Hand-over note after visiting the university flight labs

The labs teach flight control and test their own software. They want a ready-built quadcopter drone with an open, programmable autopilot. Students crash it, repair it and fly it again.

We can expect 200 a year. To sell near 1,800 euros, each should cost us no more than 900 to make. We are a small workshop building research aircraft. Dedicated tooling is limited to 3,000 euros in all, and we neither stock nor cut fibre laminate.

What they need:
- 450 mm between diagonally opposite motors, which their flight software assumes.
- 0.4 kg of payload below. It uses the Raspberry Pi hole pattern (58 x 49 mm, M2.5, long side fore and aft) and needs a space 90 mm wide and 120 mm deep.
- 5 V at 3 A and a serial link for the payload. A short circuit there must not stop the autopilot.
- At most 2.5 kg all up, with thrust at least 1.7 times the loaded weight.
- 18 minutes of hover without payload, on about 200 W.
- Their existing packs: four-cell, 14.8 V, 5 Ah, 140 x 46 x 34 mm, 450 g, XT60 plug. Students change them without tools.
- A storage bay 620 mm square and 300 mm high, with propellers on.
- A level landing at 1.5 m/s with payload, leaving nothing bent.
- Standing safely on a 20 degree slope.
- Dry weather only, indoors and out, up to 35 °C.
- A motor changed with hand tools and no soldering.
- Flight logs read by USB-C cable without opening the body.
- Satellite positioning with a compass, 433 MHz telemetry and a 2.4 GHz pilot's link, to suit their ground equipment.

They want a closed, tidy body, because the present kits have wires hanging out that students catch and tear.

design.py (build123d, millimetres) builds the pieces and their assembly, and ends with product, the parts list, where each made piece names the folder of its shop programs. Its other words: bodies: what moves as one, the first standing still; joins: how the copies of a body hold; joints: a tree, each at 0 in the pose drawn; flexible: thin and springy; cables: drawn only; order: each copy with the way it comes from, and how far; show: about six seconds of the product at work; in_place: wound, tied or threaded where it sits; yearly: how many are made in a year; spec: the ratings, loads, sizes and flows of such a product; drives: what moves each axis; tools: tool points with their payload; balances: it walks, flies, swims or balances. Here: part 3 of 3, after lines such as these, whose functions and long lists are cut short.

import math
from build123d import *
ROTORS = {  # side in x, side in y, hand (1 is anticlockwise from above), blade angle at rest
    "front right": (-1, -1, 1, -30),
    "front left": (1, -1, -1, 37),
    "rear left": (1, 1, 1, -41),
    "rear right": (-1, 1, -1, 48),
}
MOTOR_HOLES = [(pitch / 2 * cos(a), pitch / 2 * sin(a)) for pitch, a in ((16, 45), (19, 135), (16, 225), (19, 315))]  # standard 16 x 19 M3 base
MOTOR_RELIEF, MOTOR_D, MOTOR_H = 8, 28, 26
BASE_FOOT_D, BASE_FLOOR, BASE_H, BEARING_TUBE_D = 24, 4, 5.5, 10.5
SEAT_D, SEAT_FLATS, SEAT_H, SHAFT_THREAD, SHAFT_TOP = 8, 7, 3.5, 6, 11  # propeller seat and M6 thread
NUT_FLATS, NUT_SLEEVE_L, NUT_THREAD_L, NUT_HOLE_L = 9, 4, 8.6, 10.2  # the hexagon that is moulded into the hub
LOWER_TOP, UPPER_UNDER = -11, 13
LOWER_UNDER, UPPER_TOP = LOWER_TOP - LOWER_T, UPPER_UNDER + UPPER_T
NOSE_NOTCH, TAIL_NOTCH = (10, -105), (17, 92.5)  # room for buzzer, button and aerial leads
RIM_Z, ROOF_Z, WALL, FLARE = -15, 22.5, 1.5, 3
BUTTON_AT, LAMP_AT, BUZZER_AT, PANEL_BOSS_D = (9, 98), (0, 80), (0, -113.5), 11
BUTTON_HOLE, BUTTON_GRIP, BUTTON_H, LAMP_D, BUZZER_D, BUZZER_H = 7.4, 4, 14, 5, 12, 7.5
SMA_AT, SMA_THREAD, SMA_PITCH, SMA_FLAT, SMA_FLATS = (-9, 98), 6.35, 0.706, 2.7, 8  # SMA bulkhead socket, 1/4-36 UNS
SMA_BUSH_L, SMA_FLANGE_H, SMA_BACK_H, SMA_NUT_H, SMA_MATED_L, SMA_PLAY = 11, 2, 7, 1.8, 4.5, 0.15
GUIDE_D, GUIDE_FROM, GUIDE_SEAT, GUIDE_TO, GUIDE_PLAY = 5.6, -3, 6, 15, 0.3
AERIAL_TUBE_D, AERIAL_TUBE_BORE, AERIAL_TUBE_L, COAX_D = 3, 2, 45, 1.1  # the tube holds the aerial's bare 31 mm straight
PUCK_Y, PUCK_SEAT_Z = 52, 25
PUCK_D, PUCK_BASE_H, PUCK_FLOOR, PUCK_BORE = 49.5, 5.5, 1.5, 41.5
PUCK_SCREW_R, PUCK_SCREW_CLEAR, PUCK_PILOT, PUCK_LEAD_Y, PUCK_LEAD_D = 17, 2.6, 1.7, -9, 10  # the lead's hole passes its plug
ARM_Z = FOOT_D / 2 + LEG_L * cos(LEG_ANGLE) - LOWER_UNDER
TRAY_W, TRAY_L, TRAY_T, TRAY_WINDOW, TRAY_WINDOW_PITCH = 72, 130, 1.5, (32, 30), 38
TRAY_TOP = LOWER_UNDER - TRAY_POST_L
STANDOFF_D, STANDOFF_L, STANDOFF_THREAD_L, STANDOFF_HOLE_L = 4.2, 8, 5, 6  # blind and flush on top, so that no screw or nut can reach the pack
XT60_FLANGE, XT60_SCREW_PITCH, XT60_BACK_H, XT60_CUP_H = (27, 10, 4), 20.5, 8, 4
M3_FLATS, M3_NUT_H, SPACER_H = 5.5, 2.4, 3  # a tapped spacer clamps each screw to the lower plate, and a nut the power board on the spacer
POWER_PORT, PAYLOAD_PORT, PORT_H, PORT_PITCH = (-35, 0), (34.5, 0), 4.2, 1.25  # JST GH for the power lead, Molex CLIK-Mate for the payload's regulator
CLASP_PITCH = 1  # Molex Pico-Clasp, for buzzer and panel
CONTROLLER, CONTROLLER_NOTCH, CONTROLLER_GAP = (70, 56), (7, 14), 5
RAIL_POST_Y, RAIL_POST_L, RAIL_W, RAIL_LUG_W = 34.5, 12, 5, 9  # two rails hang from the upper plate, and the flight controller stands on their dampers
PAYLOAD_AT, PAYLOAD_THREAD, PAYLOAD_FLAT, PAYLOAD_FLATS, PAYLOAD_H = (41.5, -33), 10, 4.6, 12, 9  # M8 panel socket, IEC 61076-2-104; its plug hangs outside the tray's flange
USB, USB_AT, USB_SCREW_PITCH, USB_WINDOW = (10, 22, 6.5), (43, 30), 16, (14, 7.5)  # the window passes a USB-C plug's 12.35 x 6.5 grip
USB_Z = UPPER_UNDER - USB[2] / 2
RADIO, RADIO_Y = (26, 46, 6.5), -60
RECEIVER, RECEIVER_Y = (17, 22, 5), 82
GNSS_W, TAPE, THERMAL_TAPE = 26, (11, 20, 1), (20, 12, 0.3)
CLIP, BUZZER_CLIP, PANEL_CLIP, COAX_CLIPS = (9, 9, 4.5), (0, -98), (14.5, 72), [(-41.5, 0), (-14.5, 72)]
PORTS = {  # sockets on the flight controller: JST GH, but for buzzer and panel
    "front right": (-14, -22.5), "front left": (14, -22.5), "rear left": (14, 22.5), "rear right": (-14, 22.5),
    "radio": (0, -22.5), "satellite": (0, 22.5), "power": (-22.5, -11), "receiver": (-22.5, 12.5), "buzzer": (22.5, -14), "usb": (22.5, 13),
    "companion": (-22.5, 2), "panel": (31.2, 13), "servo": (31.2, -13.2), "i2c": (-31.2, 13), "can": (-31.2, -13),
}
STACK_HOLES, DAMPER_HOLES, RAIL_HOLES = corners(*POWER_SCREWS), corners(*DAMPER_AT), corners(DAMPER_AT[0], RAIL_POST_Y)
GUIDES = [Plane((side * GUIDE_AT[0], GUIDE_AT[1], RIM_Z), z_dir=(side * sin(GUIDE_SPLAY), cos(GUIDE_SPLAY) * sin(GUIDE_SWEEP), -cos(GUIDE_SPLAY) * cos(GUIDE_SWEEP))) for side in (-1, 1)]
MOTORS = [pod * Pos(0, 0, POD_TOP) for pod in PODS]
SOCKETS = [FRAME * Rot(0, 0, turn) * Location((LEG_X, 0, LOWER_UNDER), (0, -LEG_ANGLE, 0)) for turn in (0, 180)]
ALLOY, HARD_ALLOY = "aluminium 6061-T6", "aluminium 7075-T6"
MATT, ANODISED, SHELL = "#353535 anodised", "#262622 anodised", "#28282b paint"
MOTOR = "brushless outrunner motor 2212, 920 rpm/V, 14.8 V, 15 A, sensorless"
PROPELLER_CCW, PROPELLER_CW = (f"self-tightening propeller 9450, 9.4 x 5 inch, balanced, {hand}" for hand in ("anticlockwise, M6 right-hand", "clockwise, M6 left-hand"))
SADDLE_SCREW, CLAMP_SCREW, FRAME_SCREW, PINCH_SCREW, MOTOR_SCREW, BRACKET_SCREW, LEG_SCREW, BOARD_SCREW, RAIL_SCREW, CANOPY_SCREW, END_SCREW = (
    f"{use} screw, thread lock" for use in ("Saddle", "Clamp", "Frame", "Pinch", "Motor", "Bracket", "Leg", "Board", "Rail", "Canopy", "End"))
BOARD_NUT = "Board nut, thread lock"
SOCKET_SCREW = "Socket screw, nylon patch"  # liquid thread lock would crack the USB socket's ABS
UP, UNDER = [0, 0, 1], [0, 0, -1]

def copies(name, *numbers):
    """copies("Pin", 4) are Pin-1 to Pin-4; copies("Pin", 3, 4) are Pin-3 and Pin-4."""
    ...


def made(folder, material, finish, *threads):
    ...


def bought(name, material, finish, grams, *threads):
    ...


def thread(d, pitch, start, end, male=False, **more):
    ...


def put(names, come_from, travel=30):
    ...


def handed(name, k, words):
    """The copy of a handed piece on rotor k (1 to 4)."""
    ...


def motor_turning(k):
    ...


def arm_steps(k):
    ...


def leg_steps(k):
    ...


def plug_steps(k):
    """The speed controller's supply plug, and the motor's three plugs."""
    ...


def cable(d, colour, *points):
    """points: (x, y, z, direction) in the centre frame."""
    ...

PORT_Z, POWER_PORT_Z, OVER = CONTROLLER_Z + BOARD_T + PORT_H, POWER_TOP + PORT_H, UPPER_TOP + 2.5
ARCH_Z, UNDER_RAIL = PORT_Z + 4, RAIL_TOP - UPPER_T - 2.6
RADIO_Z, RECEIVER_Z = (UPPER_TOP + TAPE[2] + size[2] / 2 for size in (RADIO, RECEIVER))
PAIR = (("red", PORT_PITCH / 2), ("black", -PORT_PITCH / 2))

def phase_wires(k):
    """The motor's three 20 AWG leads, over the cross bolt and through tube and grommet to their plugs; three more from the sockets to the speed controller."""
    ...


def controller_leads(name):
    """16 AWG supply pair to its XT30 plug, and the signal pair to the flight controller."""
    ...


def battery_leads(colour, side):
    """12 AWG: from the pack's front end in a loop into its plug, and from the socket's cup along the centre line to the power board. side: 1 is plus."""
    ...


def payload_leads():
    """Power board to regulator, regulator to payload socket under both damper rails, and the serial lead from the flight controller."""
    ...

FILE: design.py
def panel_leads():
    """Two pairs over the upper plate, through their clip and down through the tail notch, to the safety button and forward again to the status lamp."""
    (x, y), (clip_x, clip_y), notch = PORTS["panel"], PANEL_CLIP, TAIL_NOTCH[1]
    leads = []
    for colour, side in PAIR:
        to_button = [(BUTTON_AT[0] + 2 * side, BUTTON_AT[1] + 1, UPPER_UNDER - 5, UNDER), (BUTTON_AT[0] + 2 * side, BUTTON_AT[1], LOWER_UNDER - BUTTON_GRIP + BUTTON_H, UNDER)]
        to_lamp = [(4 + side, notch + 3, UPPER_UNDER - 4, (-0.5, 0, -1)), (side, notch - 5, 1, (0, -1, -0.3)), (LAMP_AT[0] + 2 * side, LAMP_AT[1], LOWER_UNDER + 5, UNDER)]
        for lane, onward in ((PORT_PITCH, to_button), (-PORT_PITCH, to_lamp)):
            pin = lane + side
            leads.append(cable(0.8, colour, (x, y + pin * CLASP_PITCH / PORT_PITCH, PORT_Z, UP), (x - 4 + pin, y + pin + 5, ARCH_Z + 1, (-0.8, 1, 0)), (20 + pin, 38, OVER, (-0.2, 1, 0)), (clip_x + pin, clip_y - CLIP[1] / 2, OVER, (0, 1, 0)),
                               (clip_x + pin, clip_y + CLIP[1] / 2, OVER, (0, 1, 0)), (clip_x - 2 + pin, notch, OVER, (-0.2, 1, 0)), *onward))
    return leads


def buzzer_leads():
    """A pair over the upper plate, past the radio, through its clip and down through the nose notch."""
    (x, y), lane = PORTS["buzzer"], RADIO[0] / 2 + 3
    return [cable(0.8, colour, (x + side * CLASP_PITCH / PORT_PITCH, y, PORT_Z, UP), (x + side, y - 7, ARCH_Z, (0, -1, 0)), (lane + side, -45, OVER, (0, -1, 0)), (lane + side, RADIO_Y - RADIO[1] / 2, OVER, (-0.2, -1, 0)),
                  (BUZZER_CLIP[0] + side, BUZZER_CLIP[1] + CLIP[1] / 2, OVER, (0, -1, 0)), (BUZZER_CLIP[0] + side, NOSE_NOTCH[1], OVER, (0, -1, 0)),
                  (BUZZER_AT[0] + 4 * side, BUZZER_AT[1], UPPER_UNDER - 5, UNDER), (BUZZER_AT[0] + 4 * side, BUZZER_AT[1], RIM_Z + BUZZER_H, UNDER))
            for colour, side in PAIR]


def satellite_lead():
    """A loop on the upper plate lets the canopy lift 80 mm before the lead is unplugged."""
    (x, y), hole = PORTS["satellite"], PUCK_Y + PUCK_LEAD_Y
    loop = [(x, y + 7, (0, 1)), (-12, 38, (-1, 0.5)), (-21, 50, (0, 1)), (-6, 62, (1, 0.2)), (9, 57, (0.2, -1)), (3, hole + 4, (-1, -1))]
    return cable(1.2, "grey", (x, y, PORT_Z, UP), *[(u, v, ARCH_Z, (*heading, 0)) for u, v, heading in loop], (0, hole, ROOF_Z, UP), (0, hole, PUCK_SEAT_Z + PUCK_FLOOR + TAPE[2], UP))


def power_lead():
    """From the flight controller down through its notch to the power board."""
    (x, y), notch, lane = PORTS["power"], CONTROLLER_NOTCH[0] / 2 - CONTROLLER[0] / 2, -3
    return cable(1.2, "red", (x, y, PORT_Z, UP), ((x + notch) / 2, (y + lane) / 2, ARCH_Z, (notch - x, lane - y, 0)), (notch, lane, PORT_Z - 2, UNDER), (*POWER_PORT, POWER_PORT_Z, UNDER))


def receiver_leads():
    """Supply, S.BUS and ground, along the upper plate and under the satellite lead's loop."""
    (x, y), low, lane = PORTS["receiver"], UPPER_TOP + 1, -4
    return [cable(0.8, colour, (x, y + pin, PORT_Z, UP), (x + 2 - pin, y + 6, ARCH_Z, (0.2, 1, 0)), (-19 - pin, 32 + pin / 2, low + 1, (0.7, 1, -0.2)), (lane - pin, 48, low, (0, 1, 0)),
                  (lane - pin, 63, low, (0, 1, 0)), (lane - pin, RECEIVER_Y - RECEIVER[1] / 2, RECEIVER_Z, (0, 1, 0)))
            for colour, pin in (("red", -PORT_PITCH), ("orange", 0), ("black", PORT_PITCH))]


def usb_lead():
    """Over the flight controller's rear edge, and past the rail post to the socket in the flank."""
    (x, y), gap_y = PORTS["usb"], (CONTROLLER[1] + CONTROLLER_GAP) / 2
    return cable(1.2, "blue", (x, y, PORT_Z, UP), (x - 2, y + 6, ARCH_Z, (-0.3, 1, 0)), (20, 28, PORT_Z, (0.4, 1, -1)), (27, gap_y, USB_Z, (1, 0, 0)), (USB_AT[0] - USB[0] / 2, gap_y, USB_Z, (1, 0, 0)))


def whip_lead():
    """From the radio along the upper plate, through two clips and down through the tail notch to the SMA socket."""
    side, rear = ([(x, y + end * CLIP[1] / 2, OVER, (0, 1, 0)) for end in (-1, 1)] for x, y in COAX_CLIPS)
    return cable(COAX_D, "black", (-RADIO[0] / 2, RADIO_Y + 15, RADIO_Z, (-1, 0, 0)), (-38, -30, OVER, (-0.4, 1, 0)), *side, (-36, 45, OVER, (0.4, 1, 0)), (-20, 61, OVER, (1, 0.5, 0)), *rear,
                 (-12, TAIL_NOTCH[1], OVER, (0.2, 1, 0)), (*SMA_AT, UPPER_UNDER - 5, UNDER), (*SMA_AT, LOWER_UNDER + SMA_BACK_H, UNDER))


def receiver_aerials():
    """Each runs down through the tail notch and its socket, to the end of its tube."""
    def along(guide, length):
        return (*guide.offset(length).origin, guide.z_dir)

    return [cable(COAX_D, "grey", (side * 4, RECEIVER_Y + RECEIVER[1] / 2, RECEIVER_Z, (0, 1, 0)), (side * 11, 103, UPPER_UNDER - 1, (side * 0.8, 0, -1)), (side * 16, 99, -5, (0, -0.2, -1)),
                  along(guide, GUIDE_FROM), along(guide, GUIDE_SEAT + AERIAL_TUBE_L - 2)) for side, guide in zip((-1, 1), GUIDES)]


product = {
    "name": "450 mm quadcopter drone development platform",
    "yearly": 200,
    "pieces": {
        "Canopy": made("canopy", "PA12", SHELL),
        "Belly cover": made("belly_cover", "PA12", SHELL),
        "Lead cover": made("lead_cover", "PA12", SHELL),
        "Puck base": made("puck_base", "PA12", "#222226 paint"),
        "Puck lid": made("puck_lid", "PA12", "#2a2b33 paint"),
        "Lower plate": made("lower_plate", HARD_ALLOY, MATT),
        "Upper plate": made("upper_plate", HARD_ALLOY, MATT),
        "Damper rail": made("damper_rail", HARD_ALLOY, MATT),
        "Clamp saddle": made("clamp_saddle", ALLOY, ANODISED),
        "Clamp cap": made("clamp_cap", ALLOY, ANODISED),
        "Arm tube": made("arm_tube", ALLOY, MATT),
        "Motor pod": made("motor_pod", ALLOY, ANODISED),
        "Leg bracket": made("leg_bracket", ALLOY, ANODISED),
        "Leg socket": made("leg_socket", ALLOY, ANODISED),
        "Strut": made("strut", HARD_ALLOY, MATT),
        "Skid tee": made("skid_tee", ALLOY, ANODISED),
        "Skid tube": made("skid_tube", HARD_ALLOY, MATT),
        "Battery tray": made("battery_tray", "aluminium 5052-H32", MATT),
        "Tray post": made("tray_post", ALLOY, ANODISED),
        "Grip pad": made("grip_pad", "rubber EPDM", "black rubber"),
        "Power board": made("power_board", "FR4", "black plastic"),
        "Flight controller": made("flight_controller", "FR4", "green plastic"),
        "Motor base": bought(MOTOR, "aluminium", "#202022 paint", 6, *[thread(3, 0.5, (x, y, 0), (x, y, BASE_FLOOR)) for x, y in MOTOR_HOLES]),
        "Motor stator": bought(MOTOR, "electrical steel", "steel", 15),
        "Motor winding": bought(MOTOR, "copper", "copper", 10),
        "Motor bearing outer ring": bought(MOTOR, "bearing steel", "steel", 0.7),
        "Motor bearing inner ring": bought(MOTOR, "bearing steel", "steel", 0.3),
        "Motor bell": bought(MOTOR, "aluminium", "#202022 paint", 3),
        "Motor flux ring": bought(MOTOR, "steel", "#28282a paint", 9),
        "Motor magnets": bought(MOTOR, "neodymium", "nickel", 8.5),
        "Motor clip": bought(MOTOR, "spring steel", "blackened steel", 0.1),
        "Motor shaft RH": bought(MOTOR, "stainless steel", "steel", 5, thread(SHAFT_THREAD, 1, (0, 0, MOTOR_H + SHAFT_TOP), (0, 0, MOTOR_H + SEAT_H), True)),
        "Motor shaft LH": bought(MOTOR, "stainless steel", "steel", 5, thread(SHAFT_THREAD, 1, (0, 0, MOTOR_H + SHAFT_TOP), (0, 0, MOTOR_H + SEAT_H), True, left=True)),
        "Propeller CCW": bought(PROPELLER_CCW, "PA6-GF30", "#34353a plastic", 10),
        "Propeller CW": bought(PROPELLER_CW, "PA6-GF30", "#34353a plastic", 10),
        "Spinner nut RH": bought(PROPELLER_CCW, "aluminium", "aluminium", 2.7, thread(SHAFT_THREAD, 1, (0, 0, -NUT_SLEEVE_L), (0, 0, NUT_THREAD_L - NUT_SLEEVE_L))),
        "Spinner nut LH": bought(PROPELLER_CW, "aluminium", "#2c2d31 anodised", 2.7, thread(SHAFT_THREAD, 1, (0, 0, -NUT_SLEEVE_L), (0, 0, NUT_THREAD_L - NUT_SLEEVE_L), left=True)),
        "Foot": bought("rubber ferrule foot for 12 mm tube", "rubber EPDM", "black rubber", 4.9),
        "Speed controller": bought("ESC, sensorless brushless motor driver 30 A, 7.4 to 16.8 V, sleeved", "FR4", "black plastic", 9),
        "Satellite module": bought("GNSS receiver module M8N with compass and ceramic patch, 5 V 0.3 W", "ceramic", "#c9b79c plastic", 16),
        "Telemetry radio": bought("telemetry radio module 433 MHz, U.FL aerial connector, 5 V 0.5 W", "ABS", "grey plastic", 14),
        "Receiver": bought("RC receiver module 2.4 GHz, S.BUS, two coaxial aerials, 5 V 0.4 W", "ABS", "blue plastic", 4),
        "Aerial socket": bought("SMA bulkhead connector socket on a 1.13 mm coaxial lead with a U.FL plug", "brass", "nickel", 3.5, thread(SMA_THREAD, SMA_PITCH, (0, 0, -SMA_BUSH_L), (0, 0, 0), True)),
        "Aerial socket nut": bought("panel nut 1/4-36", "brass", "nickel", 0.4, thread(SMA_THREAD, SMA_PITCH, (0, 0, 0), (0, 0, SMA_NUT_H))),
        "Whip aerial": bought("helical whip antenna 433 MHz, 110 mm, SMA plug", "TPU", "black plastic", 8, thread(SMA_THREAD, SMA_PITCH, (0, 0, 0), (0, 0, -SMA_MATED_L))),
        "Aerial tube": bought("antenna tube 3 x 2 x 45, closed at one end", "PA6", "black plastic", 0.2),
        "Buzzer": bought("piezo buzzer 12 mm, 5 V 0.1 W", "ABS", "black plastic", 1.5),
        "Safety button": bought("push button switch, momentary, M7 bush, 24 V 0.5 A", "brass", "black plastic", 3, thread(7, 0.75, (0, 0, 3), (0, 0, -BUTTON_GRIP), True)),
        "Button nut": bought("panel nut M7 x 0.75", "brass", "nickel", 0.7, thread(7, 0.75, (0, 0, 0), (0, 0, 1.8))),
        "Status lamp": {"bought": "LED 5", "finish": "green plastic"},
        "Battery": bought("lithium-polymer battery pack 4S, 14.8 V 5 Ah, 30 C", "lithium polymer", "#1d2447 plastic", 450),
        "Bumper": bought("self-adhesive rubber bumper 25 x 10 x 1.5", "rubber EPDM", "black rubber", 0.4),
        "Battery strap": {**bought("hook-and-loop strap 16 x 250", "fabric", "black fabric", 3), "flexible": True},
        "Cover pad": bought("self-adhesive hook-and-loop pad 10 x 20, both halves", "fabric", "black fabric", 0.5),
        "Battery socket": bought("XT60 panel-mount connector, male, 60 A, with two M2.5 nuts in its flange", "PA6", "yellow plastic", 5,
                                 *[thread(2.5, 0.45, (x, 0, 0), (x, 0, XT60_FLANGE[2])) for x in (-XT60_SCREW_PITCH / 2, XT60_SCREW_PITCH / 2)]),
        "Battery plug": bought("XT60-F connector plug, 60 A", "PA6", "yellow plastic", 4),
        "Outlet socket": bought("XT30PW-F board connector, 15 A, 30 A peak", "PA6", "yellow plastic", 1.2),
        "Outlet plug": bought("XT30U-M connector plug, 15 A, 30 A peak", "PA6", "yellow plastic", 0.9),
        "Motor plug": bought("bullet connector plug 3.5 mm, 30 A, sleeved", "brass", "black plastic", 0.6),
        "Motor socket": bought("bullet connector socket 3.5 mm, 30 A, sleeved", "brass", "black plastic", 0.6),

        "Payload regulator": bought("step-down regulator module (UBEC), 7 to 26 V in, 5.1 V 3 A out, current-limited, sleeved", "FR4", "blue plastic", 3),
        "Payload socket": bought("M8 panel connector socket, four poles, 4 A, rear-mounted, M10 x 0.75 bush", "brass", "nickel", 5, thread(PAYLOAD_THREAD, 0.75, (0, 0, -8), (0, 0, 0), True)),
        "Payload socket nut": bought("panel nut M10 x 0.75", "brass", "nickel", 0.8, thread(PAYLOAD_THREAD, 0.75, (0, 0, 0), (0, 0, 2))),
        "USB socket": bought("USB-C panel connector socket with CC resistors, two M2.5 inserts and a JST GH lead", "ABS", "black plastic", 3,
                             *[thread(2.5, 0.45, (0, y, 0), (0, y, -5)) for y in (-USB_SCREW_PITCH / 2, USB_SCREW_PITCH / 2)]),
        "Damper": bought("hollow silicone damper ball, 30 Shore A, for 4.5 mm holes", "silicone", "#1c7f96 rubber", 0.25),
        "Rail post": bought("hexagon spacer M3 x 12, tapped through", "aluminium", ANODISED, 0.6, thread(3, 0.5, (0, 0, 0), (0, 0, RAIL_POST_L))),
        "Board spacer": bought("hexagon spacer M3 x 3, tapped through", "brass", "nickel", 0.5, thread(3, 0.5, (0, 0, 0), (0, 0, SPACER_H))),
        "Payload standoff": bought("self-clinching blind standoff M2.5 x 8, for sheet to 80 HRB", "zinc steel", "zinc steel", 0.7, thread(2.5, 0.45, (0, 0, -STANDOFF_L), (0, 0, STANDOFF_THREAD_L - STANDOFF_L))),
        "Strut spring pin": bought("ISO 8752 spring pin 2 x 20", "stainless spring steel", "blackened steel", 0.3),
        "Skid spring pin": bought("ISO 8752 spring pin 2 x 16", "stainless spring steel", "blackened steel", 0.25),
        "Thermal tape": bought("double-sided thermal tape 12 x 20 x 0.3, 1.5 W/mK", "silicone", "white plastic", 0.1),
        "Cable clip": bought("self-adhesive cable clip 9 x 9", "PA6", "white plastic", 0.2),
        "Plug clip": bought("self-adhesive cable clip, three ways for 5 mm", "PA6", "white plastic", 0.5),
        "Payload clip": bought("self-adhesive cable clip 7 x 9, for a 5 mm cable", "PA6", "black plastic", 0.2),
        "Grommet": bought("rubber grommet for a 13 mm bore", "rubber EPDM", "black rubber", 0.3),
        "Foam tape": bought("double-sided foam tape 11 x 20 x 1", "foam", "grey foam", 0.1),
        "Clocking pin": {"bought": "ISO2338 2x5"},
        "Canopy insert": {"bought": "INSERT M3x4"},
        **{name: {"bought": "ISO7380 M3x10", "finish": "blackened steel"} for name in (CANOPY_SCREW, BOARD_SCREW)},
        BOARD_NUT: {"bought": "ISO4032 M3", "finish": "stainless steel"},
        END_SCREW: {"bought": "ISO4762 M3x6", "finish": "stainless steel"},
        "Puck screw": {"bought": "TAPPING 2.2x9.5"},
        "Cross bolt": {"bought": "ISO4762 M2.5x22", "finish": "stainless steel"},
        "Lock nut": {"bought": "ISO10511 M2.5", "finish": "stainless steel"},
        PINCH_SCREW: {"bought": "ISO4762 M2.5x8", "finish": "stainless steel"},
        CLAMP_SCREW: {"bought": "ISO7380 M3x20", "finish": "stainless steel"},
        BRACKET_SCREW: {"bought": "ISO7380 M3x12", "finish": "stainless steel"},
        LEG_SCREW: {"bought": "ISO7380 M3x32", "finish": "stainless steel"},
        SOCKET_SCREW: {"bought": "ISO4762 M2.5x5", "finish": "stainless steel"},
        **{name: {"bought": "ISO7380 M3x6", "finish": "stainless steel"} for name in (SADDLE_SCREW, FRAME_SCREW, MOTOR_SCREW, RAIL_SCREW)},
    },
    "bodies": {"frame": ["Lower plate-1"],
               **{f"{name} rotor": motor_turning(k) + [handed("Propeller", k, ("CCW", "CW")), handed("Spinner nut", k, ("RH", "LH"))] for k, name in enumerate(ROTORS, 1)}},
    "joins": [
        *[[f"Arm tube-{k}", f"Motor pod-{k}", "clamp"] for k in range(1, 5)],
        *[[f"Arm tube-{(k + 1) // 2}", f"Clamp cap-{k}", "clamp"] for k in range(1, 9)],
        *[[f"Clocking pin-{k}", f"Clamp saddle-{2 * k}", "press"] for k in range(1, 5)],
        *[[f"Grommet-{k}", f"Arm tube-{k}", "press"] for k in range(1, 5)],
        *[[f"Strut-{k}", f"{fitting}-{k}", "clamp"] for k in (1, 2) for fitting in ("Leg socket", "Skid tee")],
        *[[f"Skid tube-{k}", f"Skid tee-{k}", "glue"] for k in (1, 2)],
        *[[pin, f"{fitting}-{k}", "press"] for k in (1, 2) for pin, fitting in ((f"Skid spring pin-{k}", "Skid tee"), (f"Strut spring pin-{2 * k - 1}", "Skid tee"), (f"Strut spring pin-{2 * k}", "Leg socket"))],
        *[[name, "Battery tray-1", "press"] for name in copies("Payload standoff", 4)],  # clinched into the soft sheet after anodising
        *[[f"Foot-{k}", f"Skid tube-{(k + 1) // 2}", "press"] for k in range(1, 5)],
        *[[name, "Canopy-1", "press"] for name in copies("Canopy insert", 6)],  # knurled and melted in
        *[[tape, piece, "glue"] for tape, pair in zip(copies("Foam tape", 3), (("Receiver-1", "Upper plate-1"), ("Telemetry radio-1", "Upper plate-1"), ("Satellite module-1", "Puck base-1"))) for piece in pair],
        *[[tape, piece, "glue"] for tape, name in zip(copies("Thermal tape", 5), copies("Speed controller", 4) + ["Payload regulator-1"]) for piece in (name, "Lower plate-1")],
        ["Grip pad-1", "Battery tray-1", "glue"], ["Bumper-1", "Battery tray-1", "glue"], ["Buzzer-1", "Belly cover-1", "glue"], ["Status lamp-1", "Belly cover-1", "glue"],
        *[[name, "Upper plate-1", "glue"] for name in copies("Cable clip", 4)],
        *[[name, "Belly cover-1", "glue"] for name in copies("Aerial tube", 2)],
        *[[name, piece, "glue"] for name in copies("Cover pad", 2) for piece in ("Belly cover-1", "Lead cover-1")],  # one half on each; hook and loop part by hand
        *[[name, "Battery tray-1", "glue"] for name in copies("Payload clip", 2)],
        *[[f"Plug clip-{k}", f"Speed controller-{k}", "glue"] for k in range(1, 5)],
        *[[f"Motor socket-{k}", f"Plug clip-{(k + 2) // 3}", "press"] for k in range(1, 13)],
        *[[name, "Power board-1", "solder"] for name in copies("Outlet socket", 4)],
        *[[name, piece, "snap"] for name, (_, y) in zip(copies("Damper", 4), DAMPER_HOLES) for piece in (f"Damper rail-{1 if y > 0 else 2}", "Flight controller-1")],
        *[[f"{kind} plug-{k}", f"{kind} socket-{k}", "press"] for kind, count in (("Battery", 1), ("Outlet", 4), ("Motor", 12)) for k in range(1, count + 1)],  # sprung contacts, parted by hand
        *[[name, piece, "tie"] for name in copies("Battery strap", 2) for piece in ("Battery-1", "Battery tray-1")],  # drawn tight and closed by hook and loop
    ],
    "joints": [{"name": name, "type": "hinge", "on": "frame", "moves": f"{name} rotor", "at": list(place.position), "axis": UP} for name, place in zip(ROTORS, MOTORS)],
    "drives": [{"joint": name, "by": [f"Motor stator-{k}", f"Motor magnets-{k}"], "rated": 0.1, "peak": 0.155, "speed": 57000} for k, name in enumerate(ROTORS, 1)],
    "tools": [{"on": "Battery tray-1", "at": [0, 0, ARM_Z + TRAY_TOP - TRAY_T], "payload_kg": 0.4}],
    "balances": True,
    # Rails. 14.8 V (16.8 V full), 13.5 A in hover and 60 A at peak: battery, XT60, 12 AWG pair, shunts, two 40 A fuses side by side, four XT30 outlets, 16 AWG pairs, four 30 A speed controllers.
    # 5 V, 2 A (0.6 A used): the power board's converter behind its own 2 A fuse, the power lead to the flight controller, and from there satellite module, radio, receiver and buzzer,
    #   and behind a 0.5 A resettable fuse the spare CAN and I2C sockets.
    # 5.1 V, 3 A, for the payload alone: a 2 A fuse on the 14.8 V rail, the payload regulator, a 20 AWG pair, the payload socket. Its other two poles are the flight controller's serial port.
    # 3.3 V, 0.8 A: the flight controller's regulator, for processor, both inertial sensors, barometer, log card, CAN driver and status lamp.
    # Each motor: its speed controller, by three phase wires with plugs at the arm's root; the controller takes its command by a signal pair. There is no encoder or brake,
    #   and active braking is off, so that nothing unscrews a propeller.
    # The firmware caps the throttle at 12.4 V, where a motor takes its 15 A and lifts 9.8 N at 9,500 rpm.
    # Safety button and status lamp: a pair each, to the panel socket. The firmware holds all four motor commands off until the button is pressed; only the XT60 plug isolates.
    # The pack has no protection circuit, as usual in flight: the flight controller reads its voltage and lands at 3.3 V a cell. It is charged off the aircraft.
    # Power, signal, serial, USB, satellite and radio leads have several cores and a JST GH plug; each is drawn as one cable, and the pack's balance lead is left out
    # Plugs: leads that fit the same socket have supply, signals and ground on the same poles. JST GH with 2 poles: motor commands; 3: receiver; 4: USB, CAN, I2C; 5: servos;
    #   6: radio, satellite, serial; 7: the power lead, at both ends. Pico-Clasp with 2: buzzer; 4: button and lamp. CLIK-Mate with 4: the 14.8 V for the payload regulator.
    # Aerials: a coaxial lead from the radio to the SMA socket and its whip, and the receiver's own two into their tubes. The user's CAN, I2C and servo leads leave by the lead port in the belly.
    "cables": [
        *[wire for k in range(4) for wire in phase_wires(k)],
        *[lead for name in ROTORS for lead in controller_leads(name)],
        *battery_leads("red", 1), *battery_leads("black", -1), *payload_leads(),
        power_lead(), usb_lead(), satellite_lead(), whip_lead(), *receiver_leads(), *receiver_aerials(),
        cable(1.2, "grey", (*PORTS["radio"], PORT_Z, UP), (0, PORTS["radio"][1] - 7, RADIO_Z, (0, -1, 0)), (0, RADIO_Y + RADIO[1] / 2, RADIO_Z, (0, -1, 0))),
        *panel_leads(), *buzzer_leads(),
    ],
    "order": [  # each plug and socket comes soldered to its leads; a motor's plugs are fed through pod and tube before the cross bolt goes in
        {"put": ["Lower plate-1"]}, put(copies("Clamp saddle", 8) + copies("Board spacer", 4), UP), put(copies(SADDLE_SCREW, 16) + copies(BOARD_SCREW, 4), UNDER), put(copies("Clocking pin", 4), UP),
        {"group": "power", "steps": [{"put": ["Power board-1"]}, put(copies("Outlet socket", 4), UP)]},
        put("@power", UP), put(copies(BOARD_NUT, 4), UP), put(["Battery socket-1", "Payload socket-1"], UP), put(copies(SOCKET_SCREW, 2) + ["Payload socket nut-1"], UNDER),
        {"group": "belly", "steps": [{"put": ["Belly cover-1"]}, put(["Safety button-1", "Status lamp-1", "Buzzer-1", "Aerial socket-1"], UP), put(["Button nut-1", "Aerial socket nut-1"], UNDER),
                                     *[put(f"Aerial tube-{k}", list(guide.z_dir)) for k, guide in enumerate(GUIDES, 1)]]},
        put("@belly", UNDER), put(copies("Tray post", 4), UNDER), put(copies(FRAME_SCREW, 4), UP),
        *[step for k in (1, 2) for step in (leg_steps(k), put(f"@leg {k}", UNDER), put(copies("Leg bracket", 2 * k - 1, 2 * k), UP), put(copies(BRACKET_SCREW, 2 * k - 1, 2 * k), UP))],
        put(copies("Thermal tape", 5), UP), put(copies("Speed controller", 4) + ["Payload regulator-1"], UP),
        *[step for k in range(1, 5) for step in (arm_steps(k), put(f"@arm {k}", UP, 40), *plug_steps(k))],
        {"group": "controller", "steps": [{"put": ["Flight controller-1"]}, put(copies("Damper", 4), UNDER), put(copies("Damper rail", 2), UNDER)]},
        {"group": "deck", "steps": [{"put": ["Upper plate-1"]}, put(["USB socket-1"] + copies("Rail post", 4), UNDER), put(copies(SOCKET_SCREW, 3, 4) + copies(RAIL_SCREW, 4), UP),
                                    put("@controller", UNDER), put(copies(RAIL_SCREW, 5, 8), UNDER)]},
        put(copies("Clamp cap", 8), UP), put("@deck", UP), put(copies(CLAMP_SCREW, 16) + copies(LEG_SCREW, 4), UP, 40),
        put(copies("Foam tape", 2), UP), put(["Receiver-1", "Telemetry radio-1"] + copies("Cable clip", 4), UP),
        {"group": "canopy", "steps": [{"put": ["Canopy-1"]}, put(copies("Canopy insert", 6), UNDER), put("Puck base-1", UP), put("Foam tape-3", UP), put("Satellite module-1", UP),
                                      put("Puck lid-1", UP), put(copies("Puck screw", 4), UNDER, 50)]},
        put("@canopy", UP, 60), put(copies(CANOPY_SCREW, 4) + copies(END_SCREW, 2), UNDER),
        {"group": "tray", "steps": [{"put": ["Battery tray-1"]}, put(copies("Payload standoff", 4), UP), put("Grip pad-1", UP), put("Bumper-1", [0, -1, 0]), put(copies("Payload clip", 2), [1, 0, 0])]},
        put("@tray", UNDER), put(copies(FRAME_SCREW, 5, 8), UNDER),
        {"put": ["Battery-1"], "path": [[0, 0, 2], [0, -200, 0]]}, {"put": copies("Battery strap", 2), "in_place": "threaded"}, put(["Battery plug-1", "Whip aerial-1"], UNDER, 15),
        {"group": "lead cover", "steps": [{"put": ["Lead cover-1"]}, put(copies("Cover pad", 2), UP)]}, put("@lead cover", UNDER, 45),
        *[put([handed("Propeller", k, ("CCW", "CW")), handed("Spinner nut", k, ("RH", "LH"))], UP) for k in range(1, 5)],
    ],
    "show": [
        {"move": {name: hand * turns[k] * 360 for k, (name, (_, _, hand, _)) in enumerate(ROTORS.items())}, "seconds": seconds, "steady": True}
        for turns, seconds in (((1, 1, 1, 1), 1.2), ((4, 4, 4, 4), 1.4), ((7.5, 6, 7.5, 6), 1.2), ((9.5, 8, 11, 9.5), 1.2), ((10, 9, 12, 10), 1))
    ],
    "spec": {"grams": 1700,
             "volts": 14.8, "watts": 200, "run_hours": 0.3, "rpm": 6000,  # in hover, without payload
             "loads": [{"on": "Battery tray-1", "newtons": 270, "way": UNDER, "at": [0, 0, ARM_Z + TRAY_TOP]},  # battery and payload at 32 g, in a touchdown at 1.5 m/s
                       {"on": "Leg socket-1", "newtons": 300, "way": UNDER, "at": list(SOCKETS[0].position)},  # each leg's share of that touchdown
                       *[{"on": f"Motor pod-{k}", "newtons": 10, "way": UP, "at": list(place.position)} for k, place in enumerate(MOTORS, 1)]]},  # full thrust
}
